**Kick-off: heavy-lift cargo quadcopter**

Contractors who build power lines and mountain huts want to lift tools and materials to places where a helicopter costs too much. They run small fleets from vans, with two people to a crew. We will build them a four-rotor cargo aircraft, 60 a year.

What it must do:
- Carry 50 kg on a hook, at no more than 110 kg take-off mass.
- Hover for 12 minutes at full take-off mass, near sea level.
- Fold into a van bay 2.6 m long, 1.2 m wide and 1.2 m high. One person does it without tools, and no hand force exceeds 250 N.
- Have its batteries changed by hand, without tools. Losing one battery or its circuit must not end the flight.
- Take the crews' lifting rings: EN 1677-4 master links, 110 x 60 mm inside, wire up to 13 mm. The hook releases the full load on command or by hand, and stays shut if power fails.
- Carry an emergency recovery system that works without the flight batteries and stops the rotors first.
- Touch down at 0.5 m/s at full mass without lasting damage.
- Hold control and video over 12 km in line of sight.
- Work from -10 to 40 °C, in dust and showers.

Shop cost, bought parts included, should stay below €20,000. The buyers repair their own aircraft, so parts that are the same on every corner are worth having.

We are a machining and sheet-metal shop. We have no certified aluminium welder, and at this volume I won't approve any single tool above €3,000.

---

**Air time sets the rotors**

At 110 kg each rotor lifts 110 x 9.81 / 4 = 270 N in hover. Control and gusts need about twice that, so I size the arms for 530 N.

The ideal hover power for four 1,422 mm rotors (6.35 m² of disc) is 1,079^1.5 / √(2 x 1.225 x 6.35) = 9.0 kW. With real blades, motors and controllers I expect 14.5 kW. Two 68 V, 32 Ah packs hold 4.35 kWh. If 80% is usable, that gives 14 minutes. Rotors of 1 m would make a handier aircraft, but they need 1.42 times the power and leave 10 minutes, so they lose.

The motors are bought outrunner kits, driven direct. Hover takes about 19 N·m at 1,600 rpm, which is the kit's whole steady rating; its peak is 38 N·m. That leaves no steady margin for climb, gusts or a 40 °C day, so the windings' heat over a full flight has to be worked out, and a larger kit chosen if they overheat. The lower 6004 bearing is pressed into the aluminium motor base and carries the lift. The upper one floats on a wave spring. A 42 mm aluminium seat outgrows the steel ring by 0.02 mm, the whole press, after a rise of about 43 °C, so an O-ring in each seat stops the ring creeping.

**Arms that pass each other**

The motors stand 2,400 mm apart on the diagonal, which leaves about 270 mm between neighbouring discs. Over the blades that is 3.1 m, so the arms must fold. On upright pins the front and rear arms would fold into the same space beside the frame. I lean each pin 15 degrees: front arms fold back and up, rear arms forward and down. At mid-length their axes pass about 165 mm apart. The blades fold too. From its root near x = -320 mm, a folded front arm with its blades runs 1,473 x 0.98 = 1,443 mm back, so the stowed aircraft is about 2.25 m long. It is about 0.7 m wide and 1.0 m high.

The joint is the hardest-worked place. Full thrust gives 530 N x 0.807 m = 428 N·m there. A threaded collar would hold it, but it is slow and depends on how hard someone turns it. I use an over-centre lever that draws the arm shut with 7.5 kN through disc springs. The draw acts 88 mm from the pin and the arm's two lands lie 29 mm from it, so they are pressed with 7.5 x 88 / 29 = 22.8 kN.

On a front arm the leaning pin and motor turn 146 N·m of the lift into an opening moment, and the motor's reaction adds 36. That takes 182 / 0.029 = 6.3 kN off the lands. The remaining 16.5 kN, on lands 26.5 mm either side of the axis, holds 437 N·m against 402. The margin is thin. Counting the arm's own weight and the rest of the motor's reaction, it is about 445 against 352. How much of that the springs' tolerance and the wear between shimmings can take away has to be worked out before release. Rear arms are easier, because lift presses them shut. Shims take up wear, a plunger bolts the lever, and a sensor bars arming until the plunger has dropped.

The arm is a bought 50 x 45 mm carbon tube. At the sleeve's mouth it sees 530 x 703 / 4,220 = 88 MPa. An aluminium tube of that size would add 0.3 kg an arm. The leads cross the hinge in a sliding 20 mm conduit, with loose turns in the tube to feed the fold.

**A frame without welds**

A welded frame is out, since we have no welder for it. Two side rails and two end beams of 60 x 30 x 2 mm box section slide over the tongues of milled 7075 corner blocks, with epoxy and M6 screws. If one rail took a corner's whole 428 N·m, bending at the 12.2 mm holes in its top and bottom walls would be 108 MPa, against about 275 at yield. One corner block serves all four corners: it is the same both ways up and tapped for a hinge rolled either way. That means one program, one fixture and one spare, which is where the cost aim bites. The arm tubes are drilled to be common too.

The skids are 28 x 2.5 mm tube, bent soft and then aged. Braces join them through bonded tees, so the knee has neither a weld nor a hole.

**Two packs, two canisters, one hook**

A single 23 kg pack would be a poor lift for one person and a single point of failure. Two packs of 11.5 kg sit fore and aft of the centre, each dropped into a sheet basket onto a floating socket. Two sprung bolts wedge each pack down and pull out by hand. The packs work in parallel, each through its own contactor. Alone, one supplies 14,500 / 68 = 213 A in hover, within the 300 A socket and contactor and the 250 A feed-through. The stop button's two poles and their wiring are separate, so one broken wire opens only one contactor.

Recovery is by parachute. One canopy of the needed area would want a canister of about 184 mm on the centreline, exactly where the hook belongs. Two 130 mm canisters leave 24 mm between them, and the hook's body is 22 mm wide where they come closest. At a 5 g opening each bridle pulls 110 x 9.81 x 5 / 2 = 2.7 kN, on a 20 kN U-bolt through the rail. The trigger unit has its own cell, and opens both contactors before it fires.

In the hook, the ring lies on a pivoted beam whose tip rests on a pawl. The tip carries 490 x 16 / 47.5 = 165 N. The pawl's ledge is an arc about its own pivot, so the load can't turn it, and the hook stays shut without power. A servo that held the load directly would make the hook depend on power. Here it only overcomes friction and a light spring: an estimated 0.4 N·m even when dry, against 1.5 rated. The pawl's tail stands out as the hand release.

**Making sixty**

The frame's corners and the arms' joints are milled from 7075. Plates, cheeks, baskets and trays are laser-cut, and folded where needed. Nose and tail covers are vacuum-formed ASA on simple formers, with draft and round corners. The 240 motor pod covers a year are printed in ASA, because an injection mould would break the tooling limit. The plastic also lets the radio's two aerials sit inside the tubs, beyond the frame's metal. Foam gaskets seal the lids, the speed controllers are potted, and the tubs drain.

The frame is bonded first on a flat jig. Cradles, centre tray and payload plate with hook follow, then the arms, landing gear, end bays, deck and canisters. Each propeller comes off whole by four screws beside its cap, so it can be balanced and replaced as a set.

**Check against the brief**

The model that follows has neither the rotor brake nor the lighter airframe called for here. Without the brake it isn't released to fly; without the weight saving it isn't released for 50 kg.

- 50 kg within 110 kg: missed. The airframe's allowance is 60 kg. I estimate 6.5 kg for rotors, 16.6 for arms, 20.4 for frame and equipment and 23 for batteries, 66.5 in all. At 110 kg that leaves 43.5 kg of payload. Arms, frame and equipment must lose 6.5 of their 37 kg; which pieces can give it, and their stresses once thinner, have to be worked out.
- 12 minutes of hover: 14 by calculation; to be tested, with motor temperature, since the steady rating is fully used.
- Van bay: met, at about 2.25 x 0.7 x 1.0 m.
- Folding without tools: met. The lever needs an estimated 210 N against 250; to be tested.
- Battery change by hand: met, as only two knobs with 30 N springs hold each 11.5 kg pack, and no screws. Flight on one pack: the hover current fits the socket, contactor and feed-through, but the pack has no current rating yet. Its cells, fuse, switch and protection board must be specified to carry 213 A until the aircraft is down; to be tested.
- Lifting ring: met, with a 16 mm slot and 15 mm above the beam for 13 mm wire. Shut without power: met. Release at full load: to be tested.
- Recovery: missed on stopping the rotors first. Its own supply and the rotors' power cut-off are provided, but the rotors have no brake and coast down. The speed controllers must brake them through the motors, without the flight batteries, before the canopies fire, and gently enough that the folding blades don't slam into their stops; the time and height this costs have to be worked out. The run-down before the canopies open is to be tested, with opening and descent.
- Touchdown at 0.5 m/s: an estimated 185 MPa at 110 kg against 275; to be tested. There are no dampers, and the stress grows with speed, so at 0.5 x 275 / 185 = 0.74 m/s and full mass the skids take a set. Leaving dampers out saves weight, but the choice stays open: we must ask the buyers how hard their crews land, and fit thicker tube or dampers if it is harder than this.
- 12 km link: the radio is rated for 15; to be tested.
- Temperature, dust and showers: to be tested.
- No aluminium welder: met, as the shop welds nothing. Tool limit: not costed; the formers and extrusion dies are still to be priced.
- €20,000: not costed. Common corner blocks and tubes, bought drives and packs, formed covers and laser-cut plate serve it.

design.py (build123d, millimetres) builds the pieces and their assembly, and ends with product, the parts list, where each made piece names the folder of its shop programs. Its other words: bodies: what moves as one, the first standing still; joins: how the copies of a body hold; joints: a tree, each at 0 in the pose drawn; stops: copies that meet at the end of a range; followers: pushed along until they touch; springs: their two ends; cables: drawn only; order: each copy with the way it comes from, and how far; show: about six seconds of the product at work; carries: the load of its use; yearly: how many are made in a year; spec: the ratings, loads, sizes and flows of such a product; drives: what moves each axis; tools: tool points with their payload; balances: it walks, flies, swims or balances. Part 1 of 5:

FILE: design.py
"""Heavy-lift quadcopter: 110 kg take-off mass, 50 kg payload. The nose points to -x."""
import math
from functools import cache
from typing import NamedTuple

from build123d import *


# ---------------------------------------------------------------- frame
ARM_Z = 556                                   # height of the arms' and the rails' middle
BOX_W, BOX_H, BOX_WALL, BOX_R = 30, 60, 2, 2  # box section of rails and end beams
RAIL_Y, RAIL_HALF = 180, 294
BEAM_X, BEAM_HALF = 360, 138
FRAME_TOP, FRAME_LOW = ARM_Z + BOX_H / 2, ARM_Z - BOX_H / 2
RAIL_IN, RAIL_OUT = RAIL_Y - BOX_W / 2, RAIL_Y + BOX_W / 2
TONGUE, TONGUE_PLAY = 60, (0.5, 0.45)         # the corner blocks' tongues, and the gap at each side and at top and bottom that takes up the sections' scatter, filled with epoxy
TONGUE_SCREWS = (22, 37, 52)                  # from the section's end
FACE_AT, HEADING = (341, 194), 51.5           # middle of a corner's face; the arm's angle to x
FACE_EDGE, CORNER_WALL, CORNER_GAP, CORNER_R = 32, 23, 38, 9
CORNER_STEP, CORNER_STEP_AT = 29, -38         # the wall is thicker under the outer leg screw
PILOT_D, PILOT_L, CABLE_WAY = 25, 4, 21       # the hinge's pilot, and the bore through it
LEAD_HOLE_AT, LEAD_HOLE = (305, 181), 17      # signal leads rise here into the bays
SHEET = 2                                     # deck, tray and bay plates
RAIL_NUT_D, RAIL_NUT_L = 6, 10.5              # rivet nuts M4, flush in the rails' walls
# push-in grommets, fitted from one side: hole, bore, panel, flange diameter, flange thickness, diameter of the tapered lip behind the panel
GROMMETS = {"Rail grommet": (16, 12, 2, 21, 2, 18), "Cradle grommet": (16, 12, 1.5, 21, 2, 18), "Wing grommet": (12, 8, 2, 16, 2, 14), "Feed grommet": (12, 8, 1.5, 16, 2, 14),
            "Bus grommet": (12, 8, 2, 16, 2, 14), "Tub grommet": (12, 8, 2, 16, 2, 14), "Socket grommet": (8, 5, 1.5, 12, 1.8, 11), "Lock grommet": (6, 3, 2, 9, 1.5, 7.5)}
HOLE_FOR = {name: sizes[0] for name, sizes in GROMMETS.items()}

# ---------------------------------------------------------------- arm hinge and latch
HINGE_ROLL, FOLD = 15, 130                    # front arms fold back and up, rear arms forward and down
HINGE_HALF, HINGE_BEVEL, HINGE_T, HINGE_PCD = 30, 5, 20, 46
PIN_Y, PIN_D, KNUCKLE_R, KNUCKLE_HALF, KNUCKLE_FLAT = 44, 12, 13, 19, 4
BUSH_WALL, BUSH_L, EAR_LEAD = 1, 12, 1.5
KNUCKLE_SHIM = (12.1, 18, 0.2)                # DIN 988; the knuckle goes in loose, and a shim of 0.1 to 0.3 is then chosen for each side
EAR_LOW = KNUCKLE_HALF + BUSH_WALL + KNUCKLE_SHIM[2]  # the pin's nut and spring washer draw the ears onto the dry bushes with 8 kN, and that holds a folded arm
PIN_WASHER = (8.4, 18, 2)                     # DIN 6796 M8, 2.6 high when free; drawn flat
HINGE_CBORE, HINGE_CBORE_DEEP = 11, 7
HEAD_L, SLEEVE_L, SLEEVE_D, SLEEVE_FLOOR, SLEEVE_WAY = 28, 104, 58, 24, 22
TUBE_SCREW_X, TUBE_SCREW_FLAT, TUBE_SCREW_SEAT = 75, 28.5, 16  # two short screws pin the bonded tube, and leave its bore free for the leads
HOSE_D, HOSE_FROM, HOSE_TO = 20, -11, 150     # guards the leads across the fold
GLUE_GAP, PRESS = 0.15, 0.02
LAND_Y, LAND_Z, LAND_H = (8, 22), 23, 2       # the arm bears on two lands, between the pin and the latch and as far apart as the face allows
DRAW_Y, LUG_HALF = 44, 12.5                   # an over-centre latch on the hinge base draws on a lug of the arm, opposite the pin
LINK_X, LINK_L, LINK_R, LINK_T, LINK_GAP, LINK_SWING, LINK_LUG_Y = -10, 57, 9, 5, 26.2, 32, 60
LINK_PIN_L, LINK_LUG_R, LATCH_SPACER = 36, 6, (10.2, 14, 7)
LATCH_PIN, LATCH_PLAY, LATCH_T, LATCH_HUB, LATCH_L, LATCH_END, LATCH_SWING = 10, 0.05, 12, 10, 150, 3.5, 44
CAM_AT, CAM_R, LATCH_HEEL, LATCH_BLEND = (-11, -0.6), 8, (52, 8), 2  # shut, the cam stands 3 degrees past centre and holds the lever's heel on the sleeve
LATCH_STOP_D, LATCH_STOP_S = 4, 4             # dowels end the swing of lever and links; each meets a link's edge this far from its pin
PAD_D, PAD_FLAT, PAD_T, PAD_STEM, PAD_TRAVEL = 18, 14, 3.6, 12, 2.5  # the cam bears on a hardened pad, which rides on disc springs and has travel for them, the joint's give and wear
DISC, DISC_NEST, DISC_FITTED = (12.2, 25, 1.5), 3, 9.4  # DIN 2093 A25, two nests of three: 10.1 high when free, 7.5 kN as fitted
DRAW_SHIM, PAD_WASHER, PAD_RECESS = (12.1, 18, 1), (5.3, 15, 1), (16, 5.5)  # the shim is chosen to give the springs their fitted height; shims added to it take up the joint's give (about 1.2, not drawn) and wear
PLUNGER_AT, PLUNGER_LOBE, PLUNGER_THREAD, PLUNGER_PIN, PLUNGER_LIFT = (37, 0), 8, 8, 4, 6  # an index plunger bolts the shut lever to a keeper on the sleeve
KEEPER_L, KEEPER_Y, KEEPER_Z, KEEPER_SLOT = 18, 50, (-15, -6.5), 2  # the plunger drops into a slot, since the joint's give moves the lever outward along the arm
SENSOR_Z, SENSOR_GAP, SENSOR_D, SENSOR_L = -10, 0.5, 4, 14  # the sensor lies in the keeper, and sees the plunger's pin only once it has dropped

# ---------------------------------------------------------------- arm and motor pod (z from the tube's axis)
TUBE_D, TUBE_WALL = 50, 2.5
MOTOR_S, MOTOR_LEAN = 827, 5                  # corner face to motor axis; the motor's lean about the arm
CLAMP_FROM, CLAMP_TO, CLAMP_HALF, CLAMP_GAP = -142, -64, 40, 1
CLAMP_BODY, CLAMP_TOP, CLAMP_EAR, CAP_WALL, CAP_EAR = 28, 30, 10.5, 4.5, 10
CLAMP_SCREWS = [(x, y) for x in (-130, -86) for y in (-34, 34)]
CLOCK_PIN_X, CLOCK_PIN_D = -108, 4
TUBE_L = MOTOR_S + CLAMP_TO - HINGE_T - SLEEVE_FLOOR
MOUNT_LOW, MOUNT_TOP, MOUNT_HALF, MOUNT_END, MOUNT_STEP = 28, 38, 36, 47, -77
BASE_PILOT, BASE_FOOT, BASE_PCD, BASE_BOSS = 50, 80, 66, 52
BASE_LOW, FOOT_TOP, BASE_TOP = 35, 48, 92
BEARING_D, BEARING_OD, BEARING_W, BEARING_LAND = 20, 42, 12, 37  # 6004-2RS C3
SEAT_SLIDE = 0.01                             # the lower bearing is pressed in and carries the lift; the upper one floats on a wave spring, which preloads both
BEARING_SPRING = (35, 41.6, 0.5, 2)           # bore, outside, sheet, working height
CREEP_RING, CREEP_GROOVE = (41.5, 1.5), (44.4, 2)  # O-rings keep the outer rings from creeping round when the warm seats let go
STATOR_D, STATOR_BORE, STATOR_LOW, STATOR_H, SLOTS, POLES = 138, 100, 60, 25, 36, 42
STATOR_KEY_R, STATOR_KEY_DEEP, END_TURNS = 6.5, 1.5, 6
BELL_D, RING_BORE, RING_LOW, RING_TOP, AIR_GAP = 148, 143.6, 57, 92, 0.5
BELL_LOW, BELL_UNDER, BELL_EDGE, BELL_TOP, BELL_HUB = 86, 93, 96, 103, 70
BELL_VENTS, BELL_VENT_R, SPOKE = 6, (35.5, 65), 10
SHAFT_SEAT, SHAFT_HEAD, SHAFT_HEAD_H, RETAINER_D, RETAINER_T = 22, 32, 5, 26, 6
HUB_T, HUB_END_R, HUB_MID_R, HUB_CAP_T, HUB_CAP_R, PIVOT_R, PIVOT_D = 10, 17, 33, 6, 16, 45, 10
HUB_PCD, HUB_SCREW_ANGLES = 50, (60, 120, 240, 300)  # beside the cap, so that a propeller comes off whole
ROOT_R, ROOT_T, BLADE_WASHER, PIVOT_L, ROOT_PLAY = 19, 13.4, 1, 30, 0.1
BLADE_BUSH_D, BLADE_BUSH_L = 13, ROOT_T + 2 * BLADE_WASHER + ROOT_PLAY  # the bolt clamps cap, bush and plate solid, and the root turns on the bush
WAVE_D, WAVE_T, WAVE_SEAT = 24, 1.2, 2        # DIN 137 B M12, 2.5 high when free and 2.1 in the root's recess: it alone sets the fold's friction
HEEL_R, BLADE_STOP_R, BLADE_STOP_D, BLADE_SWING = 14.5, 17.5, 5, 90  # the root's heel runs past a dowel
BLADE_Z = BELL_TOP + HUB_T + BLADE_WASHER + ROOT_T / 2
HUB_CAP_Z = BELL_TOP + HUB_T + BLADE_BUSH_L
# blade sections: radius, leading edge, chord, thickness, pitch, height of the nose
BLADE_ROWS = [(54, 15, 30, 11, 0, 0), (66, 16, 33, 11, 0, 0), (82, 19, 39, 11, 3, 0), (104, 25, 60, 11, 14, 2), (135, 30, 88, 11, 21, 4),
              (185, 32, 94, 10.5, 20, 6), (300, 31, 85, 8.5, 15, 8), (450, 28, 71, 6, 11, 6), (600, 23, 55, 4.2, 8, -1),
              (670, 18, 46, 3.4, 7, -9), (698, 10, 36, 2.8, 7, -16), (711, -2, 22, 2, 7, -22)]
ESC_SIZE, ESC_SCREWS, COVER_POSTS = (92, 66, 26), [(40, 27), (-40, -27)], (-40, 40)
ESC_FINS, ESC_FIN_T, ESC_FIN_PITCH, ESC_FIN_H, ESC_FIN_HALF = 10, 1.5, 7, 33, (52, 26)  # the controller's own fins, 0.05 m2
POD_WINDOW, POD_KEEL, POD_KEEL_H = (68, 4), 30, 9  # the fins stand in the wash through a window on each side of the cover's keel: its length and top
SINK_L, SINK_W, SINK_H, SINK_BASE, SINK_FINS, SINK_ROOT, SINK_TIP = 64, 72, 43, 6, 6, 3.6, 2
SINK_SCREWS = [(-126, 0), (-94, 0)]
# pod cover sections: height, inner end, outer end, half width, fullness
POD_ROWS = [(-32, -74, 64, 29, 4), (-16, -75, 71, 44, 3.3), (2, -75, 76, 61, 2.6), (20, -74, 76, 71, 2.2), (38, -74, 75, 74, 2), (55, -74, 74, 74, 2)]
POD_WALL, LIGHT_D, COVER_SEAT = 2, 22, 4
POD_RIB_R, POD_RIB_Z, POD_RIB_H, POD_RIB_ARC = 80, 5, 6, 44  # the rib across the cover's outer end
SLACK_TURNS, SLACK_R, SLACK_FROM, SLACK_L = 4, 16, 190, 400  # the leads' loose turns in the tube
ROTOR_POSE = (93, 91, 100, 91)

# ---------------------------------------------------------------- landing gear
SKID_D, SKID_WALL, SKID_Y, SKID_LEAN = 28, 2.5, 265, 11
SKID_BEND = 62                                # as tight as this tube bends over a mandrel
LEG_TOP_X, LEG_SUNK = 351, 12                 # where the leg's axis meets the frame; the tube ends short of it
SKID_POINTS = [(416, 165), (383, 0), (240, 0), (122, 105)]  # knee, foot and arch: along x, and up the loop's plane
BRACE_D, BRACE_WALL, BRACE_UP, BRACE_SUNK = 18, 2.5, 188, 21  # the brace ends this far from the leg's axis
TEE_D, TEE_SPAN, TEE_ARM, TEE_REACH = 35, (-11, 34), 24, 55  # bonded tees join brace and leg, so the knee has neither a hole nor a weld
SOCKET_D, SOCKET_FLAT, SOCKET_L, SOCKET_EAR, SOCKET_EAR_R = 37, 17.5, 60, 14, 8.5
SOCKET_SCREW, SOCKET_SEAT, LEG_BOLT_AT = (-4, 25), 10, 44
SOCKET_RELIEF = (11, 7)                       # clears the hinge base

# ---------------------------------------------------------------- batteries
BAT_X, BAT_SIZE, BAT_R, BAT_SHOULDER, BAT_LOW, BAT_SEAM, BAT_TOP = 230, (196, 296), 16, 24, 410, 629, 635
BAT_RIB_W, BAT_RIB_Y, BAT_FOOT = 30, 162.5, 4
RIB_NOSE = (18, 153, 24)                      # the ribs' lower ends taper both ways, and find the guides from 10 mm aside: width, y, height
LOCK_PIN, LOCK_DEEP, LOCK_TAPER, LOCK_STROKE = 6, 7, 6, 8  # a sprung bolt in each rail rides over the rib's nose and snaps into it
LOCK_RISE, LOCK_HEX, LOCK_LEAD_X = 0.5, (14, 12), 18  # its seat lies above its axis, so the self-locking taper wedges the pack onto its ledges
KNOB_HOLE, GUARD_D, GUARD_L, RIVET_HEAD = 12, 13, 10, 2  # a nylon bush in the rail's inner wall carries each bolt's nose
HANDLE_Y, HANDLE_SPAN, HANDLE_RISE, HANDLE_SECTION, BAT_RING_AT = 106, 188, 60, (13, 9), (0, 76)
CRADLE_T, CRADLE_HALF, CRADLE_LOW, CRADLE_WALL_TOP, CRADLE_TOP = 1.5, 102, 378, 520, 582
CRADLE_SCREWS = [(x, z) for x in (-45, 45) for z in (ARM_Z - 14, ARM_Z + 14)]
CRADLE_PORT_PITCH, CRADLE_PORT_Z, CRADLE_SLOT_PITCH = 42, 399, 28
GUIDE_T, GUIDE_DEEP, GUIDE_LEDGE, GUIDE_TOP, GUIDE_LEAD, GUIDE_SCREWS = 12, 15, 36, 545, 4, (425, 500)
GUIDE_X = BAT_RIB_W / 2 + 0.5 + GUIDE_T / 2
PLUG_SIZE, PLUG_PINS, PLUG_LEAD_Z = (70, 70, 27), (-22, 12), 394  # battery socket, whose pins take the pack one way round only
PLUG_PIN, PLUG_PIN_L, PLUG_CAP = 8, 22, 5     # each pin ends in an insulating cap, inside a shroud that no finger enters
PLUG_SHROUD, PLUG_SHROUD_L, PLUG_PLAY = (11.6, 15), 30, 0.3
PLUG_LEAD, PLUG_FUNNEL = 1, (2, 4)            # the shroud's chamfer and the pack's funnel, wide and deep, find each other from 3.3 mm aside
PLUG_MOUNTS, PLUG_SHOULDER = (52, 52), 5      # the socket floats on four grommets, so the guides and not its pins place the pack

# ---------------------------------------------------------------- centre bay
BAY_HALF, PANEL_SCREW_X = 124, 106
CAN_Y, CAN_D, CAN_WALL, CAN_LOW, CAN_TOP = 77, 130, 1.5, 360, 838
RIM_D, RIM_BORE, RIM_T, RIM_SEAT, RIM_WAIST = 139, 118, 10, 6, 30
CUP_FLANGE, CUP_FLANGE_T, CUP_PCD, CUP_SPIGOT, CUP_BORE, CUP_FLOOR, CUP_LEAD_Z = 149, 4, 140, 22, 123, 5, 378
RIM_SCREW_L, SEAL_W, SEAL_H = 4, 6.5, 8       # set screws hold the rim, so the deck lifts off; V-rings close the deck round the tubes
CHUTE_D, CHUTE_SUNK = 117, 6                  # parachute cartridge
PLATE_T, PLATE_TOP, PLATE_RING, PLATE_END = 8, 400, 84, 190
BRACKET_T, BRACKET_W, BRACKET_Y, BRACKET_LIP, BRACKET_FOOT, BRACKET_BOLT_X = 4, 76, 203, 19, 38, 17
ANCHOR_D, ANCHOR_LEG, ANCHOR_RISE, ANCHOR_PLATE, ANCHOR_SLEEVE = 8, 78, 4, (56, 16), 12  # a U-bolt through each rail takes a parachute's bridle and carries a side bracket
PLUS_AT, MINUS_AT, LUG_Y = (104, -22, 12), (82, 22, 38), 43  # busbar posts: x, y, height
BUS_T, BUS_HEAD, BUS_SPINE, LUG_T, LUG_D, LUG_L, CLINCH_D = 3, 18, 14, 2, 6.8, 20.5, 8.7
RECOVERY_AT, RECOVERY_SIZE, BUS_LEAD_AT = (90, 95), (44, 70, 24), (88, 180)
CONTACTOR_AT, CONTACTOR_SIZE, CONTACTOR_BOOT = (96, -100), (52, 70, 30), (12, 16, 12)  # one for each pack; its terminals' offset, diameter and height
WHIP_AT, WHIP_L, WHIP_EAR = (44, 158), 110, 12  # the flight-termination receiver's aerial hangs below cradles and canisters

# ---------------------------------------------------------------- cargo hook (x toward the nose, y up, from where the load's ring lies)
HOOK_Z, JAW_T, JAW_DEEP, JAW_HUB, JAW_TIP = 336, 8, 10, 9, -33.5
JAW_AT, JAW_PIN = (16, -JAW_DEEP / 2), 8
JAW_STOP_D, JAW_OVER = 4, 1.3                 # pushed shut, the jaw goes this many degrees past its rest, so that the pawl can snap in
JAW_STOP = (JAW_AT[0] + (JAW_DEEP + JAW_STOP_D) / 2, -19)  # open
PAWL_AT, PAWL_PIN, PAWL_HUB, PAWL_BITE, PAWL_RAMP, PAWL_LEG = (-29, 24), 6, 8, 4, 34, (-42, -22)  # a third of the load rests on the pawl
PAWL_TAIL, PAWL_TAIL_H, PAWL_SWING, PAWL_BLEND = -118, 8, 10, 0.6  # the tail stands out of the cheeks as the hand release
RELEASE_AT, RELEASE_D, RELEASE_FLAT = (-78, 12), 12, 2.3  # the servo's shaft lifts the tail, and lies beyond the swing of the load's ring
SPRING_X, SPRING_SPAN, SPRING_D, SPRING_WIRE, SPRING_COILS, SPRING_FREE = -60, (18, 45), 7, 0.8, 12, 34
CHEEK_T, CHEEK_ENDS, CHEEK_LOW, CHEEK_BOLT_X, HOOK_GAP = 6, (-90, 42), -28, 34, 10
CHEEK_SLOT, CHEEK_SLOT_TOP = 16, 15           # takes a master link of 13 mm wire, 110 x 60 inside, EN 1677-4
HOOK_BLOCK, HOOK_BLOCK_TAIL, HOOK_SCREW_X = (100, 21), -68, 42
FINGER_X, FINGER_LOW, JAW_SENSED, FINGER_LEAD = (-19.5, -10), 0.8, 1, 21  # a finger of the block stops the jaw, and holds a sensor, potted with its lead, that sees it only at the pawl's height
CHEEK_BOLT_Z = PLATE_TOP - PLATE_T - HOOK_BLOCK[1] / 2
SERVO_HOLES, SERVO_SPACER = [(x, y) for x in (-34.85, 14.65) for y in (-5, 5)], 20
HORN_D, HORN_PCD, HORN_T = 24, 18, 3

# ---------------------------------------------------------------- nose and tail (x away from the centre, z from the bay plate's top)
BAY_Z = FRAME_TOP + SHEET
WING = [(398, 160), (378, 163), (311, 215), (280, 203), (280, 167), (312, 167), (336, 141)]
NOSE_PLAN, TAIL_PLAN = [(509, 66), (483, 153), *WING], [(490, 147), *WING]
NOSE_TUB_PLAN, TAIL_TUB_PLAN = [(509, 66), (483, 152), (378, 152)], [(490, 147), (378, 152)]
LID_POST, TUB_POST, LID_GAP, TUB_GAP = 15, 70, 1.4, 0.1  # the covers bear on their posts; the tubs hang under the plates' edge, and drain
GASKET_T, GASKET_W = 2, 5                     # closed-cell foam, which the lids' rims squeeze by 30%
LID_DRAFT, LID_WALL, LID_CORNER, LID_EDGE = 8, 2, 12, 5
SHOULDER = LID_POST + LID_WALL
# facets: a point, the way it faces in plan, its slope
NOSE_HUMP = [((0, 0, 44), 0, 0), ((343, 0, 17), 180, 68), ((0, 116, 17), 90, 66), ((492, 0, 17), 0, 80), ((472, 116, 17), 17, 80)]
NOSE_SLOPES = [((508, 0, 9), 0, 26), ((482, 153, 6), 17, 26), ((455, 0, 35), 0, 10), ((0, 108, 35), 90, 9)]
TAIL_HUMP = [((0, 0, 39), 0, 0), ((344, 0, 17), 180, 32), ((0, 116, 17), 90, 62), ((481, 0, 17), 0, 50)]
TUB_KNEE, TUB_DRAFT, TUB_TUCK, TUB_WALL, TUB_CORNER = 50, 4, 28, 2.1, 26
TUB_DEEP = TUB_POST + TUB_WALL
POST_AT, WING_POST_AT, ANTENNA_AT, ANTENNA_SCREWS = (442, 125), (354, 152), (394, 138), (-9, 9)
BOARD_AT, BOARD_SIZE, BOARD_HOLES, BOARD_LIFT = (412, 40), (56, 124, 1.6), (48, 116), 6
PILOT_AT, PILOT_SIZE, DAMPERS, DAMPER_H = (417, -72), (44, 58, 15), (62, 44), 15  # flight controller
DAMPER_WALL, DAMPER_BOSS = 0.6, (7, 5)        # hollow balls of 0.15 N/mm: its 95 g ring at 13 Hz, under the rotors' 20 to 75
CONVERTER_AT, CONVERTER_SIZE, RADIO_AT, RADIO_SIZE = (412, 0), (50, 84, 26), (415, 84), (56, 56, 20)
AERIAL_AT, AERIAL_D, AERIAL_L, AERIAL_STUD = (467, -100), 10, 64, 12  # the radio has an aerial in each plastic tub, beyond the frame's end and reaching below it
# the hub board's sockets: by their y those on its inner and its outer edge, by their x those on its ends
INNER_SOCKETS = {"arm A": -47, "trunk A": -29, "trunk B": -5, "contactor": 11, "recovery": 20.5, "hook": 33, "arm B": 46.5}
OUTER_SOCKETS = {"pilot": -43, "stop": -28, "far stop": -19, "supply": -7, "camera": 4, "battery": 16, "radar": 28, "radio": 40}
END_SOCKETS = {-1: {"lock A": -13, "pilot A": -1, "pilot B": 11}, 1: {"lock B": -13}}
SOCKET_IN = 4
CAMERA_AT, CAMERA_SIZE, CAMERA_Z, WINDOW_D = (484, 0), (26, 34, 48), -34, 25
RADAR_X, RADAR_D, RADAR_H, RADAR_SCREWS = 48, 48, 18, 36  # under the front cradle, where no tube lies within 30 degrees of its axis
BAY_WINDOW, STOP_AT = ((463, 20), (14, 150)), (-60, -30)  # leads pass the plate; the stop button's y and z

CORNERS = [(-1, -1), (-1, 1), (1, -1), (1, 1)]
CORNER_NAMES = ["front left", "front right", "rear left", "rear right"]
SIDES = (-1, 1)
PITCH = {3: 0.5, 4: 0.7, 5: 0.8, 6: 1, 8: 1.25, 10: 1.5}
CLEAR = {3: 3.4, 4: 4.5, 5: 5.5, 6: 6.6, 8: 9}
UP, DOWN = (Align.CENTER, Align.CENTER, Align.MIN), (Align.CENTER, Align.CENTER, Align.MAX)
X, Y, Z = Vector(1, 0, 0), Vector(0, 1, 0), Vector(0, 0, 1)


# ================================================================ helpers
def sin(a): return math.sin(math.radians(a))
def cos(a): return math.cos(math.radians(a))
def tan(a): return math.tan(math.radians(a))
def polar(r, a, about=(0, 0)): return (about[0] + r * cos(a), about[1] + r * sin(a))
def ring_of(pcd, count=4, first=45): return [polar(pcd / 2, first + 360 * k / count) for k in range(count)]
def mirrored(half): return [*half, *((x, -y) for x, y in reversed(half))]
def grid(at, size): return [(at[0] + i * size[0] / 2, at[1] + j * size[1] / 2) for i in SIDES for j in SIDES]
def pair(at, apart): return [(at[0], at[1] + s * apart / 2) for s in SIDES]
def near(things, *points): return [min(things, key=lambda t: (t.center() - Vector(p)).length) for p in points]
def span(x, y, z, mode=Mode.ADD): return add(Solid.make_box(x[1] - x[0], y[1] - y[0], z[1] - z[0], Plane((x[0], y[0], z[0]))), mode=mode)


class Drilled(NamedTuple):
    """A hole from its mouth. kind: drill, flat (bottom), ream, tap, or blind (tapped, and drilled two pitches deeper)."""
    at: tuple
    along: Vector
    d: float
    depth: float
    kind: str = "drill"
    lead: float = 0  # chamfer at the mouth


def drill(holes):
    for h in holes:
        with Locations(Plane(h.at, z_dir=h.along)):
            Cylinder(h.d / 2, h.depth, align=UP, mode=Mode.SUBTRACT)
            if h.kind == "blind":
                Cylinder((h.d - PITCH[h.d]) / 2, h.depth + 2 * PITCH[h.d], align=UP, mode=Mode.SUBTRACT)
            if h.lead:
                Cone(h.d / 2 + h.lead, h.d / 2, h.lead, align=UP, mode=Mode.SUBTRACT)


def turned(profile, holes=()):
    with BuildPart() as piece:
        with BuildSketch(Plane.XZ):
            Polygon(*profile, align=None)
        revolve(axis=Axis.Z)
        drill(holes)
    return piece.part


def sleeve(bore, outside, length):
    return turned([(bore / 2, 0), (outside / 2, 0), (outside / 2, length), (bore / 2, length)])


def flange(corner, outward, rise, width, height, t):
    """A square bend of inside radius t and its leg; corner is where the two outer faces would meet."""
    with BuildSketch(Plane(corner, x_dir=outward, z_dir=outward.cross(rise))) as section:
        with BuildLine():
            Polyline((0, 2 * t), (0, height), (-t, height), (-t, 2 * t))
            CenterArc((-2 * t, 2 * t), t, -90, 90)
            CenterArc((-2 * t, 2 * t), 2 * t, -90, 90)
            Line((-2 * t, 0), (-2 * t, t))
        make_face()
    extrude(section.sketch, amount=width / 2, both=True)


def vents(inner, outer, count, spoke, corner, first=0):
    """Windows between straight spokes, the first spoke at the angle first."""
    with BuildSketch() as windows:
        Circle(outer)
        Circle(inner, mode=Mode.SUBTRACT)
        with PolarLocations(outer, count, first):
            Rectangle(2 * outer, spoke, mode=Mode.SUBTRACT)
        fillet(windows.vertices(), corner)
    return windows.sketch


# ================================================================ landing gear
def on_loop(x, up):
    return Vector(x, SKID_Y - up * sin(SKID_LEAN), SKID_D / 2 + up * cos(SKID_LEAN))


LEG_UP = (FRAME_LOW - SKID_D / 2) / cos(SKID_LEAN)
LEG_TOP, KNEE = on_loop(LEG_TOP_X, LEG_UP), on_loop(*SKID_POINTS[0])
LEG_WAY = (KNEE - LEG_TOP).normalized()
LEG_TILT, LEG_HEADING = math.degrees(math.acos(-LEG_WAY.Z)), math.degrees(math.atan2(LEG_WAY.Y, LEG_WAY.X))
LEG_OUT = Vector(*polar(cos(LEG_TILT), LEG_HEADING), sin(LEG_TILT))  # square to the leg, along its bolt
LEG_SCREWS = [polar(s * SOCKET_SCREW[1], LEG_HEADING + 90, polar(SOCKET_SCREW[0], LEG_HEADING, (LEG_TOP.X, LEG_TOP.Y))) for s in SIDES]
BRACE_AT = KNEE + (LEG_TOP - KNEE) * ((BRACE_UP - SKID_POINTS[0][1]) / (LEG_UP - SKID_POINTS[0][1]))
BRACE_L = 2 * math.floor(BRACE_AT.Y - BRACE_SUNK)
LOOP_ORIGIN = Vector(0, SKID_Y, 0)


def flip(v, sx=1, sy=1): return Vector(sx * v.X, sy * v.Y, v.Z)


_half = [p - LOOP_ORIGIN for p in (LEG_TOP + LEG_WAY * LEG_SUNK, *(on_loop(*q) for q in SKID_POINTS))]
SKID_PATH = [*_half, *(flip(p, -1) for p in reversed(_half))]
SKID_HOLES = [Drilled(flip(LEG_TOP + LEG_WAY * LEG_BOLT_AT + LEG_OUT * (SKID_D / 2) - LOOP_ORIGIN, s), flip(-LEG_OUT, s), CLEAR[5], SKID_D + 1) for s in SIDES]


def make_skid_loop():
    """Bent soft and aged to T6 (275 MPa). Set down at 0.5 m/s it takes 140 MPa at most, or 185 at 110 kg; it yields at about 1 m/s."""
    with BuildPart() as loop:
        with BuildLine() as path:
            FilletPolyline(*SKID_PATH, radius=SKID_BEND)
        with BuildSketch(Plane(SKID_PATH[0], z_dir=LEG_WAY)):
            Circle(SKID_D / 2)
            Circle(SKID_D / 2 - SKID_WALL, mode=Mode.SUBTRACT)
        sweep(path=path.wire())
        drill(SKID_HOLES)
    return loop.part


BRACE_HOLES = [Drilled((0, -BRACE_D / 2, BRACE_L / 2), Y, 3, BRACE_D / 2)]  # lets the air out as the brace is bonded


def make_brace():
    with BuildPart() as brace:
        Cylinder(BRACE_D / 2, BRACE_L, align=UP)
        Hole(BRACE_D / 2 - BRACE_WALL)
        drill(BRACE_HOLES)
    return brace.part


TEE_ANGLE = math.degrees(math.asin(LEG_WAY.Y))  # how far the brace rises from square to the leg
TEE_MOUTH, TEE_WAY = polar(TEE_REACH, TEE_ANGLE), Vector(cos(TEE_ANGLE), 0, sin(TEE_ANGLE))
TEE_BORE = Drilled((0, 0, TEE_SPAN[1]), -Z, SKID_D + 2 * GLUE_GAP, TEE_SPAN[1] - TEE_SPAN[0], lead=0.5)
TEE_SOCKET = Drilled(TEE_WAY * TEE_REACH, -TEE_WAY, BRACE_D + 0.25, TEE_REACH - BRACE_SUNK, lead=0.5)


def make_brace_tee():
    """z is the leg's axis; the arm flares into the collar."""
    (low, top), r = TEE_SPAN, TEE_D / 2
    with BuildPart() as tee:
        with BuildSketch(Plane.XY.offset(low)) as plan:
            Circle(r)
            Rectangle(TEE_REACH + 5, TEE_ARM, align=(Align.MIN, Align.CENTER))
            fillet(plan.vertices().filter_by(lambda v: 0 < v.X < r and abs(v.Y) > 1), CORNER_R)
        extrude(amount=top - low)
        with BuildSketch(Plane.XZ):
            Polygon((-TEE_D, low), (r, low), *(polar(s * TEE_ARM / 2, TEE_ANGLE + 90, TEE_MOUTH) for s in SIDES), (r, top), (-TEE_D, top), align=None)
        extrude(amount=TEE_D, both=True, mode=Mode.INTERSECT)
        drill([TEE_BORE, TEE_SOCKET])
    return tee.part


SOCKET_TOP = Plane((0, 0, 0), x_dir=(cos(LEG_TILT), 0, -sin(LEG_TILT)), z_dir=(sin(LEG_TILT), 0, cos(LEG_TILT)))  # z is the leg's axis
SOCKET_SEATS = [SOCKET_TOP.from_local_coords((SOCKET_SCREW[0], s * SOCKET_SCREW[1], -SOCKET_SEAT)) for s in SIDES]
SOCKET_HOLES = [Drilled((SOCKET_FLAT, 0, -LEG_BOLT_AT), -X, CLEAR[5], 2 * SOCKET_FLAT),
                *(Drilled(p + SOCKET_TOP.z_dir * SOCKET_SEAT, -SOCKET_TOP.z_dir, CLEAR[6], SOCKET_EAR + 3) for p in SOCKET_SEATS)]
LEG_BORE = Drilled((0, 0, -SOCKET_L), Z, SKID_D + 0.3, SOCKET_L - LEG_SUNK, lead=0.5)
SOCKET_SPOTS = [Drilled(p - SOCKET_TOP.z_dir * 7, SOCKET_TOP.z_dir, 11, 7, "flat") for p in SOCKET_SEATS]


def make_leg_socket():
    with BuildPart() as socket:
        with BuildSketch(Plane.XY.offset(-SOCKET_L)):
            Circle(SOCKET_D / 2)
            Rectangle(2 * SOCKET_FLAT, SOCKET_D, mode=Mode.INTERSECT)
        extrude(amount=SOCKET_L + 10)
        with BuildSketch(Plane.XY.offset(-SOCKET_EAR)) as ears:
            Circle(SOCKET_D / 2)
            with Locations(*((p.X, p.Y) for p in SOCKET_SEATS)):
                Circle(SOCKET_EAR_R)
            Polygon(*((x + SOCKET_SEATS[0].X * (abs(y) > 20), y) for x, y in mirrored([(13, 13), (7.5, 29), (-SOCKET_EAR_R, SOCKET_SCREW[1]), (-15, 10)])), align=None)
            Rectangle(2 * SOCKET_FLAT, 100, mode=Mode.INTERSECT)
            fillet(near(ears.vertices(), (-15, -11), (-15, 11)), CORNER_R)
        extrude(amount=SOCKET_EAR + 10)
        split(bisect_by=SOCKET_TOP, keep=Keep.BOTTOM)
        with Locations(SOCKET_TOP.location * Pos(SOCKET_RELIEF[0] + 20, 0, -SOCKET_RELIEF[1])):
            Box(40, 80, 20, align=UP, mode=Mode.SUBTRACT)
        drill([LEG_BORE, *SOCKET_HOLES, *SOCKET_SPOTS])
    return socket.part


# ================================================================ frame
def bus_z(post): return FRAME_LOW + post[2] + BUS_T + LUG_D / 2  # height of the arm leads on that busbar


def tongue_holes(half):
    return [Drilled((s * (half - x), 0, t * BOX_H / 2), Z * -t, CLEAR[6], BOX_WALL + 1) for s in SIDES for x in TONGUE_SCREWS for t in SIDES]


RAIL_NUT_HOLES = [  # the rail's own +y faces outward
    *(Drilled((s * PANEL_SCREW_X, 0, t * BOX_H / 2), Z * -t, RAIL_NUT_D, BOX_WALL + 1, lead=0.5) for s in SIDES for t in SIDES),
    *(Drilled((s * BAT_X + x, -BOX_W / 2, z - ARM_Z), Y, RAIL_NUT_D, BOX_WALL + 1, lead=0.5) for s in SIDES for x, z in CRADLE_SCREWS)]
RAIL_LEAD_HOLES = [Drilled((s * post[0], -BOX_W / 2, bus_z(post) - ARM_Z), Y, HOLE_FOR["Rail grommet"], BOX_WALL + 1) for s in SIDES for post in (PLUS_AT, MINUS_AT)]
RAIL_BUS_HOLES = [Drilled((s * BUS_LEAD_AT[0], BUS_LEAD_AT[1] - RAIL_Y, -BOX_H / 2), Z, HOLE_FOR["Bus grommet"], BOX_WALL + 1) for s in SIDES]
RAIL_LOCK_HOLES = [Drilled((s * (BAT_X + LOCK_LEAD_X), BOX_W / 2, 0), -Y, HOLE_FOR["Lock grommet"], BOX_WALL + 1) for s in SIDES]
RAIL_HOLES = [
    *tongue_holes(RAIL_HALF), *RAIL_NUT_HOLES, *RAIL_LEAD_HOLES,
    *(Drilled((s * BRACKET_BOLT_X, 0, t * BOX_H / 2), Z * -t, ANCHOR_SLEEVE + 0.2, BOX_WALL + 1) for s in SIDES for t in SIDES),
    *RAIL_BUS_HOLES, *RAIL_LOCK_HOLES,
    *(Drilled((s * BAT_X, BOX_W / 2, 0), -Y, 13, BOX_WALL + 1) for s in SIDES),
    *(Drilled((s * BAT_X, -BOX_W / 2, 0), Y, GUARD_D + 0.25, BOX_WALL + 1) for s in SIDES)]
BEAM_HOLES = tongue_holes(BEAM_HALF)


def box_section(half, holes):
    with BuildPart() as bar:
        with BuildSketch(Plane.YZ):
            RectangleRounded(BOX_W, BOX_H, BOX_R)
            Rectangle(BOX_W - 2 * BOX_WALL, BOX_H - 2 * BOX_WALL, mode=Mode.SUBTRACT)
        extrude(amount=half, both=True)
        drill(holes)
    return bar.part


def make_side_rail(): return box_section(RAIL_HALF, RAIL_HOLES)
def make_end_beam(): return box_section(BEAM_HALF, BEAM_HOLES)


def in_corner(x, y):
    """A point of the frame's plan in the corner block's own axes: x along the arm, 0 at the face."""
    return polar(y - FACE_AT[1], 90 - HEADING, polar(x - FACE_AT[0], -HEADING))


TONGUE_HALF, TONGUE_TOP = BOX_W / 2 - BOX_WALL - TONGUE_PLAY[0], BOX_H / 2 - BOX_WALL - TONGUE_PLAY[1]
BEAM_POINTS = [(BEAM_X, BEAM_HALF - d) for d in TONGUE_SCREWS]
TONGUE_POINTS = [*((RAIL_HALF - d, RAIL_Y) for d in TONGUE_SCREWS), *BEAM_POINTS]
CORNER_HOLES = [  # one block serves all four corners: it is the same both ways up, and tapped for a hinge rolled either way
    *(Drilled((*in_corner(*p), t * TONGUE_TOP), Z * -t, 6, TONGUE_TOP - CORNER_GAP / 2 + 1, "tap") for p in TONGUE_POINTS for t in SIDES),
    *(Drilled((*in_corner(*p), t * BOX_H / 2), Z * -t, 6, 11.5, "blind") for p in LEG_SCREWS for t in SIDES),
    *(Drilled((*in_corner(*WING_POST_AT), t * BOX_H / 2), Z * -t, 4, 7.5, "blind") for t in SIDES),
    *(Drilled((*in_corner(*LEAD_HOLE_AT), t * BOX_H / 2), Z * -t, LEAD_HOLE, (BOX_H - CORNER_GAP) / 2 + 1, lead=0.5) for t in SIDES),
    Drilled((0, 0, 0), -X, PILOT_D, CORNER_WALL + 1, "ream", 0.5),
    *(Drilled((0, *p), -X, 6, 14, "blind") for s in SIDES for p in ring_of(HINGE_PCD, first=45 + s * HINGE_ROLL))]


def make_corner_block():
    rail_tip, beam_tip = RAIL_HALF - TONGUE, BEAM_HALF - TONGUE
    rail_in, rail_out, beam_in, beam_out = RAIL_Y - TONGUE_HALF, RAIL_Y + TONGUE_HALF, BEAM_X - TONGUE_HALF, BEAM_X + TONGUE_HALF
    edge = polar(FACE_EDGE, HEADING + 90, FACE_AT)
    notch = (edge[0] - (edge[1] - rail_out) / tan(HEADING), rail_out)
    plan = [(rail_tip, rail_in), (beam_in, rail_in), (beam_in, beam_tip), (beam_out, beam_tip),
            (beam_out, FACE_AT[1] - (beam_out - FACE_AT[0]) / tan(HEADING)), edge, notch, (rail_tip, rail_out)]
    plan = [in_corner(*p) for p in plan]
    with BuildPart() as block:
        with BuildSketch() as outline:
            Polygon(*plan, align=None)
            fillet(near(outline.vertices(), plan[1], plan[6]), CORNER_R)
            chamfer(near(outline.vertices(), plan[0], plan[2], plan[3], plan[7]), 2)  # lead into the sections
            fillet(near(outline.vertices(), plan[5]), 3)
        extrude(amount=BOX_H / 2, both=True)
        for t in SIDES:  # shoulders for the sections' ends
            for x, y in (((200, RAIL_HALF), (150, 220)), ((320, 400), (50, BEAM_HALF))):
                with BuildSketch(Plane.XY.offset(t * TONGUE_TOP)):
                    Polygon(*(in_corner(x[i], y[j]) for i, j in ((0, 0), (1, 0), (1, 1), (0, 1))), align=None)
                extrude(amount=t * 5, mode=Mode.SUBTRACT)
        span((-100, -CORNER_STEP), (-120, 120), (-CORNER_GAP / 2, CORNER_GAP / 2), Mode.SUBTRACT)
        with BuildSketch(Plane.YZ.offset(-CORNER_WALL)):
            with Locations((CORNER_STEP_AT + 80, 0)):
                RectangleRounded(160, CORNER_GAP, CORNER_R)
        extrude(amount=CORNER_WALL - CORNER_STEP, mode=Mode.SUBTRACT)
        drill(CORNER_HOLES)
    return block.part


CANS = [(0, s * CAN_Y) for s in SIDES]
PANEL_SCREWS = grid((0, 0), (2 * PANEL_SCREW_X, 2 * RAIL_Y))
BRACKET_BOLTS = grid((0, 0), (2 * BRACKET_BOLT_X, 2 * RAIL_Y))
BUS_POSTS = [(s * post[0], post[1], post[2]) for post in (PLUS_AT, MINUS_AT) for s in SIDES]
RECOVERY_SCREWS = pair(RECOVERY_AT, RECOVERY_SIZE[1] - 14)
CONTACTORS = [(s * CONTACTOR_AT[0], CONTACTOR_AT[1]) for s in SIDES]
CONTACTOR_SCREWS = [p for at in CONTACTORS for p in pair(at, CONTACTOR_SIZE[1] - 14)]


def circles(points, d):
    with Locations(*points):
        Circle(d / 2, mode=Mode.SUBTRACT)


def make_deck():
    with BuildPart() as deck:
        with BuildSketch():
            RectangleRounded(2 * BAY_HALF, 2 * RAIL_OUT - 2, 6)
            circles(CANS, CAN_D + 2)
            circles(PANEL_SCREWS, CLEAR[4])
            with Locations(*((0, s * RAIL_OUT) for s in SIDES)):  # notches for the anchors
                RectangleRounded(ANCHOR_PLATE[0] + 2, BOX_W + ANCHOR_PLATE[1] + 2, 3, mode=Mode.SUBTRACT)
        extrude(amount=SHEET)
    return deck.part


def make_anchor():
    """A stainless U-bolt with a welded plate, whose underside is z = 0."""
    with BuildPart() as anchor:
        with BuildSketch():
            RectangleRounded(*ANCHOR_PLATE, 4)
        extrude(amount=SHEET)
        with BuildLine(Plane.XZ) as bow:
            Line((BRACKET_BOLT_X, -ANCHOR_LEG), (BRACKET_BOLT_X, ANCHOR_RISE))
            CenterArc((0, ANCHOR_RISE), BRACKET_BOLT_X, 0, 180)
            Line((-BRACKET_BOLT_X, ANCHOR_RISE), (-BRACKET_BOLT_X, -ANCHOR_LEG))
        with BuildSketch(Plane((BRACKET_BOLT_X, 0, -ANCHOR_LEG))):
            Circle(ANCHOR_D / 2)
        sweep(path=bow.wire())
    return anchor.part


TRAY_FLANGES = [((s * BAY_HALF, 0, 0), X * s, Z, 2 * RAIL_IN - 2, BOX_H + SHEET - 0.5) for s in SIDES]


def make_centre_tray():
    """Closes the bay between the rails, in which the busbars lie"""
    with BuildPart() as tray:
        with BuildSketch():
            Rectangle(2 * BAY_HALF - 4 * SHEET, 2 * RAIL_OUT - 2)
            circles(CANS, CAN_D + 2)
            circles(PANEL_SCREWS + RECOVERY_SCREWS + CONTACTOR_SCREWS, CLEAR[4])
            circles(BRACKET_BOLTS, CLEAR[ANCHOR_D])
            circles([p[:2] for p in BUS_POSTS], 16.4)
            circles(grid((0, 0), (2 * BUS_LEAD_AT[0], 2 * BUS_LEAD_AT[1])), GROMMETS["Bus grommet"][3] + 2)
        extrude(amount=SHEET)
        for leg in TRAY_FLANGES:
            flange(*leg, SHEET)
    return tray.part


BRACKET_H = FRAME_LOW - SHEET - (PLATE_TOP - PLATE_T - BRACKET_T)
BRACKET_FLANGES = [*(((s * BRACKET_W / 2, BRACKET_H / 2, BRACKET_T), X * s, -Z, BRACKET_H - 6 * BRACKET_T, BRACKET_LIP) for s in SIDES),
                   *(((0, BRACKET_H * (s > 0), 0), Y * s, Z, BRACKET_W - 6 * BRACKET_T, BRACKET_FOOT) for s in SIDES)]


def make_side_bracket():
    """The web lies on z = 0, y is up; the feet rise toward the aircraft's middle, the lips point outward."""
    with BuildPart() as bracket:
        with BuildSketch():
            with Locations((0, BRACKET_H / 2)):
                Rectangle(BRACKET_W - 4 * BRACKET_T, BRACKET_H - 4 * BRACKET_T)
                with GridLocations(0, 52, 1, 2):
                    RectangleRounded(30, 38, 8, mode=Mode.SUBTRACT)
        extrude(amount=BRACKET_T)
        for leg in BRACKET_FLANGES:
            flange(*leg, BRACKET_T)
        drill([Drilled((s * BRACKET_BOLT_X, y, BRACKET_Y - RAIL_Y), way, CLEAR[d], BRACKET_T) for s in SIDES for y, way, d in ((0, Y, 6), (BRACKET_H, -Y, ANCHOR_D))])
    return bracket.part


CUP_SCREWS = [(x, y + s * CAN_Y) for s in SIDES for x, y in ring_of(CUP_PCD)]
PLATE_TAPS = [*(Drilled((*p, PLATE_T), -Z, 4, PLATE_T, "tap") for p in CUP_SCREWS), *(Drilled((*p, PLATE_T), -Z, 6, PLATE_T, "tap") for p in BRACKET_BOLTS)]


def make_payload_plate():
    """Carries the hook and the canisters between the side brackets"""
    with BuildPart() as plate:
        with BuildSketch() as outline:
            with Locations(*CANS):
                Circle(PLATE_RING)
            Rectangle(HOOK_BLOCK[0] + 20, 2 * CAN_Y)
            Rectangle(BRACKET_W - 12, 2 * PLATE_END)
            fillet(outline.vertices().filter_by(lambda v: abs(v.X) < PLATE_RING - 1), 8)
            with Locations((WHIP_AT[0] / 2, WHIP_AT[1])):
                SlotCenterToCenter(WHIP_AT[0], 2 * WHIP_EAR)
            circles(CANS, CAN_D + 0.6)
            circles([WHIP_AT, *((s * HOOK_SCREW_X, 0) for s in SIDES)], CLEAR[6])
        extrude(amount=PLATE_T)
        drill(PLATE_TAPS)
    return plate.part

# ================================================================ canisters
CUP_SEAT = PLATE_TOP - CAN_LOW
CUP_H = CUP_SEAT + CUP_FLANGE_T + CUP_SPIGOT
CUP_PLUG = CAN_D / 2 - CAN_WALL - GLUE_GAP
CUP_LOWER = [(CAN_D / 2 - 2, 0), (CAN_D / 2, 2), (CAN_D / 2, CUP_SEAT), (CUP_FLANGE / 2, CUP_SEAT)]
CUP_UPPER = [(CUP_FLANGE / 2, CUP_SEAT + CUP_FLANGE_T), (CUP_PLUG, CUP_SEAT + CUP_FLANGE_T), (CUP_PLUG, CUP_H - 0.6), (CUP_PLUG - 0.6, CUP_H)]
CUP_INSIDE = [(CUP_BORE / 2, CUP_H), (CUP_BORE / 2, CUP_FLOOR), (CLEAR[8] / 2, CUP_FLOOR), (CLEAR[8] / 2, 0)]
CUP_HOLES = [*(Drilled((*p, CUP_SEAT + CUP_FLANGE_T), -Z, CLEAR[4], CUP_FLANGE_T + 1) for p in ring_of(CUP_PCD)),
             Drilled((CAN_D / 2, 0, CUP_LEAD_Z - CAN_LOW), -X, 8, 6, lead=1)]
CAN_L = CAN_TOP - RIM_T + RIM_SEAT - PLATE_TOP - CUP_FLANGE_T


def make_canister_base(): return turned(CUP_LOWER + CUP_UPPER + CUP_INSIDE, CUP_HOLES)
def make_canister_tube(): return sleeve(CAN_D - 2 * CAN_WALL, CAN_D, CAN_L)


RIM_SEATS = [Drilled((*p, 0), Z, CAN_D + 0.3, RIM_SEAT, lead=0.5) for p in CANS]
RIM_TAPS = [Drilled((s * RIM_D / 2, y, RIM_SEAT / 2), X * -s, 3, (RIM_D - CAN_D) / 2 + 0.5, "tap") for _, y in CANS for s in SIDES]


def make_canister_rim():
    with BuildPart() as rim:
        with BuildSketch() as outline:
            with Locations(*CANS):
                Circle(RIM_D / 2)
            Rectangle(2 * RIM_WAIST, 2 * CAN_Y)
            fillet(outline.vertices().filter_by(lambda v: abs(v.Y) < CAN_Y / 2), 12)
            circles(CANS, RIM_BORE)
        extrude(amount=RIM_T)
        drill(RIM_SEATS + RIM_TAPS)
    return rim.part


def make_deck_seal():
    r = CAN_D / 2 - 0.6  # it is stretched onto the tube
    return turned([(r, 3), (r + SEAL_W - 1.5, 0), (r + SEAL_W, 0), (r + 2.5, 3.5), (r + SEAL_W, 3.5), (r + SEAL_W - 1.5, SEAL_H), (r, SEAL_H)])


def make_parachute():
    r, h = CHUTE_D / 2, CAN_TOP - CHUTE_SUNK - CAN_LOW - CUP_FLOOR
    return turned([(4, 0), (r - 2, 0), (r, 2), (r, h - 2), (r - 2, h), (r - 8, h), (r - 10, h - 2), (0, h - 2), (0, 16), (4, 16)])


# ================================================================ battery bays
CRADLE_FLOOR = CRADLE_LOW + CRADLE_T
CRADLE_FLANGES = [*(((s * CRADLE_HALF, 0, 0), X * s, Z, 2 * RAIL_IN - 6 * CRADLE_T, CRADLE_WALL_TOP - CRADLE_LOW) for s in SIDES),
                  *(((0, s * RAIL_IN, 0), Y * s, Z, 2 * CRADLE_HALF - 6 * CRADLE_T, CRADLE_TOP - CRADLE_LOW) for s in SIDES)]
CRADLE_MAIN_HOLES = [Drilled((-CRADLE_HALF, post[1], PLUG_LEAD_Z - CRADLE_LOW), X, HOLE_FOR["Cradle grommet"], CRADLE_T) for post in (PLUS_AT, MINUS_AT)]
CRADLE_FEED_HOLE = Drilled((CRADLE_HALF, 0, PLUG_LEAD_Z - CRADLE_LOW), -X, HOLE_FOR["Feed grommet"], CRADLE_T)
RADAR_POINTS = pair((RADAR_X, 0), RADAR_SCREWS)
PLUG_POINTS, PLUG_LOW = grid((0, 0), PLUG_MOUNTS), CRADLE_FLOOR + GROMMETS["Socket grommet"][4]


def make_cradle():
    t = CRADLE_T
    with BuildPart() as cradle:
        with BuildSketch():
            Rectangle(2 * CRADLE_HALF - 4 * t, 2 * RAIL_IN - 4 * t)
            with Locations((0, -80), (0, 80)):
                RectangleRounded(168, 76, 12, mode=Mode.SUBTRACT)
            with Locations(*((x, s * 143) for x in (-56, 56) for s in SIDES)):
                RectangleRounded(52, 28, 8, mode=Mode.SUBTRACT)
            circles(PLUG_POINTS, HOLE_FOR["Socket grommet"])
            circles(RADAR_POINTS, CLEAR[3])
        extrude(amount=t)
        for leg in CRADLE_FLANGES:
            flange(*leg, t)
        with BuildSketch(Plane.XZ.shift_origin((0, 0, -CRADLE_LOW))):  # the end plates
            with Locations(*((k * CRADLE_PORT_PITCH, CRADLE_PORT_Z) for k in (-1, 0, 1))):
                SlotOverall(27, 17)
            with Locations((-76, 457), (76, 457)):
                Circle(13)
            with Locations((0, ARM_Z)):
                Circle(KNOB_HOLE / 2)
            with Locations(*CRADLE_SCREWS, *((s * GUIDE_X, z) for s in SIDES for z in GUIDE_SCREWS)):
                Circle(CLEAR[4] / 2)
        extrude(amount=RAIL_IN, both=True, mode=Mode.SUBTRACT)
        with BuildSketch(Plane.YZ.shift_origin((0, 0, -CRADLE_LOW))):  # the cooling slots
            with Locations(*((k * CRADLE_SLOT_PITCH, 462) for k in range(-5, 6))):
                SlotOverall(92, 15, rotation=90)
        extrude(amount=CRADLE_HALF, both=True, mode=Mode.SUBTRACT)
        drill([*CRADLE_MAIN_HOLES, CRADLE_FEED_HOLE])
    return cradle.part


GUIDE_HOLES = [Drilled((0, z - CRADLE_FLOOR, GUIDE_T / 2), X, 4, 10, "blind") for z in GUIDE_SCREWS]


def make_battery_guide():
    """x = 0 lies on the cradle's end plate, y is up; the pack stands on the ledge"""
    h, ledge = GUIDE_TOP - CRADLE_FLOOR, BAT_LOW - CRADLE_FLOOR
    with BuildPart() as guide:
        with BuildSketch():
            Polygon((0, 3), (3, 0), (GUIDE_LEDGE, 0), (GUIDE_LEDGE, ledge), (GUIDE_DEEP, ledge), (GUIDE_DEEP, h - 14), (GUIDE_DEEP - 8, h), (0, h), align=None)
        extrude(amount=GUIDE_T)
        with BuildSketch(Plane.YZ):  # both faces lead in, so one guide serves either side of a rib
            for z, inward in ((0, 1), (GUIDE_T, -1)):
                Polygon((h - GUIDE_LEAD, z), (h, z), (h, z + inward * GUIDE_LEAD), align=None)
        extrude(amount=GUIDE_DEEP, mode=Mode.SUBTRACT)
        drill(GUIDE_HOLES)
    return guide.part


def battery_handle():
    with BuildPart() as handle:
        with BuildLine(Plane.XZ) as arch:
            ThreePointArc((-HANDLE_SPAN / 2, -8), (0, HANDLE_RISE - HANDLE_SECTION[1] / 2), (HANDLE_SPAN / 2, -8))
        with BuildSketch(Plane(arch.line @ 0, x_dir=Y, z_dir=arch.line % 0)):
            RectangleRounded(*HANDLE_SECTION, 3)
        sweep()
        split(bisect_by=Plane.XY)
    return handle.part


@cache
def make_battery_case():
    with BuildPart() as case:
        with BuildSketch():
            RectangleRounded(*BAT_SIZE, BAT_R)
        extrude(amount=BAT_SEAM - BAT_LOW)
        chamfer(case.edges().group_by(Axis.Z)[0], BAT_FOOT)
        with BuildSketch(Plane.YZ):
            RectangleRounded(BAT_SIZE[1], 2 * (BAT_SEAM - BAT_LOW), BAT_SHOULDER)
        extrude(amount=BAT_SIZE[0], both=True, mode=Mode.INTERSECT)
        for width, half, z in ((*RIB_NOSE[:2], 0), (BAT_RIB_W, BAT_RIB_Y, RIB_NOSE[2]), (BAT_RIB_W, BAT_RIB_Y, ARM_Z + 16 - BAT_LOW)):
            with BuildSketch(Plane.XY.offset(z)):
                Rectangle(width, 2 * half)
        loft(ruled=True)
        for s in SIDES:
            with Locations(*((s * BAT_SIZE[0] / 2, k * CRADLE_SLOT_PITCH / 2, 12) for k in range(-8, 9))):  # cooling flutes
                Box(6, 7, 130, align=UP, mode=Mode.SUBTRACT)
        with Locations(*((0, s * HANDLE_Y, BAT_SEAM - BAT_LOW) for s in SIDES)):
            add(battery_handle())
        with Locations(Location((*BAT_RING_AT, BAT_SEAM - BAT_LOW + 18), (90, 0, 0))):
            Torus(18, 4.5)
        with Locations(*(Plane((0, s * BAT_RIB_Y, ARM_Z + LOCK_RISE - BAT_LOW), z_dir=Y * -s) for s in SIDES)):
            Cone(LOCK_PIN / 2 + LOCK_RISE, LOCK_PIN / 2 + LOCK_RISE - (LOCK_DEEP + 2) * tan(LOCK_TAPER), LOCK_DEEP + 2, align=UP, mode=Mode.SUBTRACT)
        inner, outer, (wide, deep) = PLUG_SHROUD[0] / 2 - PLUG_PLAY, PLUG_SHROUD[1] / 2 + PLUG_PLAY, PLUG_FUNNEL
        with Locations(*((0, y, 0) for y in PLUG_PINS)):  # the contact tubes begin where the funnels end
            add(turned([(0, 0), (outer + wide, 0), (outer, deep), (outer, PLUG_SHROUD_L), (inner, PLUG_SHROUD_L), (inner, deep + 0.5), (inner - 0.5, deep), (0, deep)]), mode=Mode.SUBTRACT)
        drill([Drilled((0, y, deep), Z, PLUG_PIN, PLUG_PIN_L + PLUG_CAP - deep, lead=0.5) for y in PLUG_PINS])
    return case.part


def make_battery_lid():
    with BuildPart() as lid:
        with BuildSketch():
            RectangleRounded(BAT_SIZE[0], BAT_SIZE[1] - 2 * BAT_SHOULDER + 4, 6)
        extrude(amount=BAT_TOP - BAT_SEAM)
        fillet(lid.edges().group_by(Axis.Z)[-1], 3)
        with Locations((0, 0, BAT_TOP - BAT_SEAM)):
            Cylinder(9, 1.5, align=UP)  # power button
            with Locations(*((k * 12, -34) for k in (-2, -1, 0, 1, 2))):  # charge lamps
                Box(7, 12, 1, align=DOWN, mode=Mode.SUBTRACT)
        with Locations((0, 0, BAT_LOW - BAT_SEAM)):
            add(make_battery_case(), mode=Mode.SUBTRACT)
    return lid.part
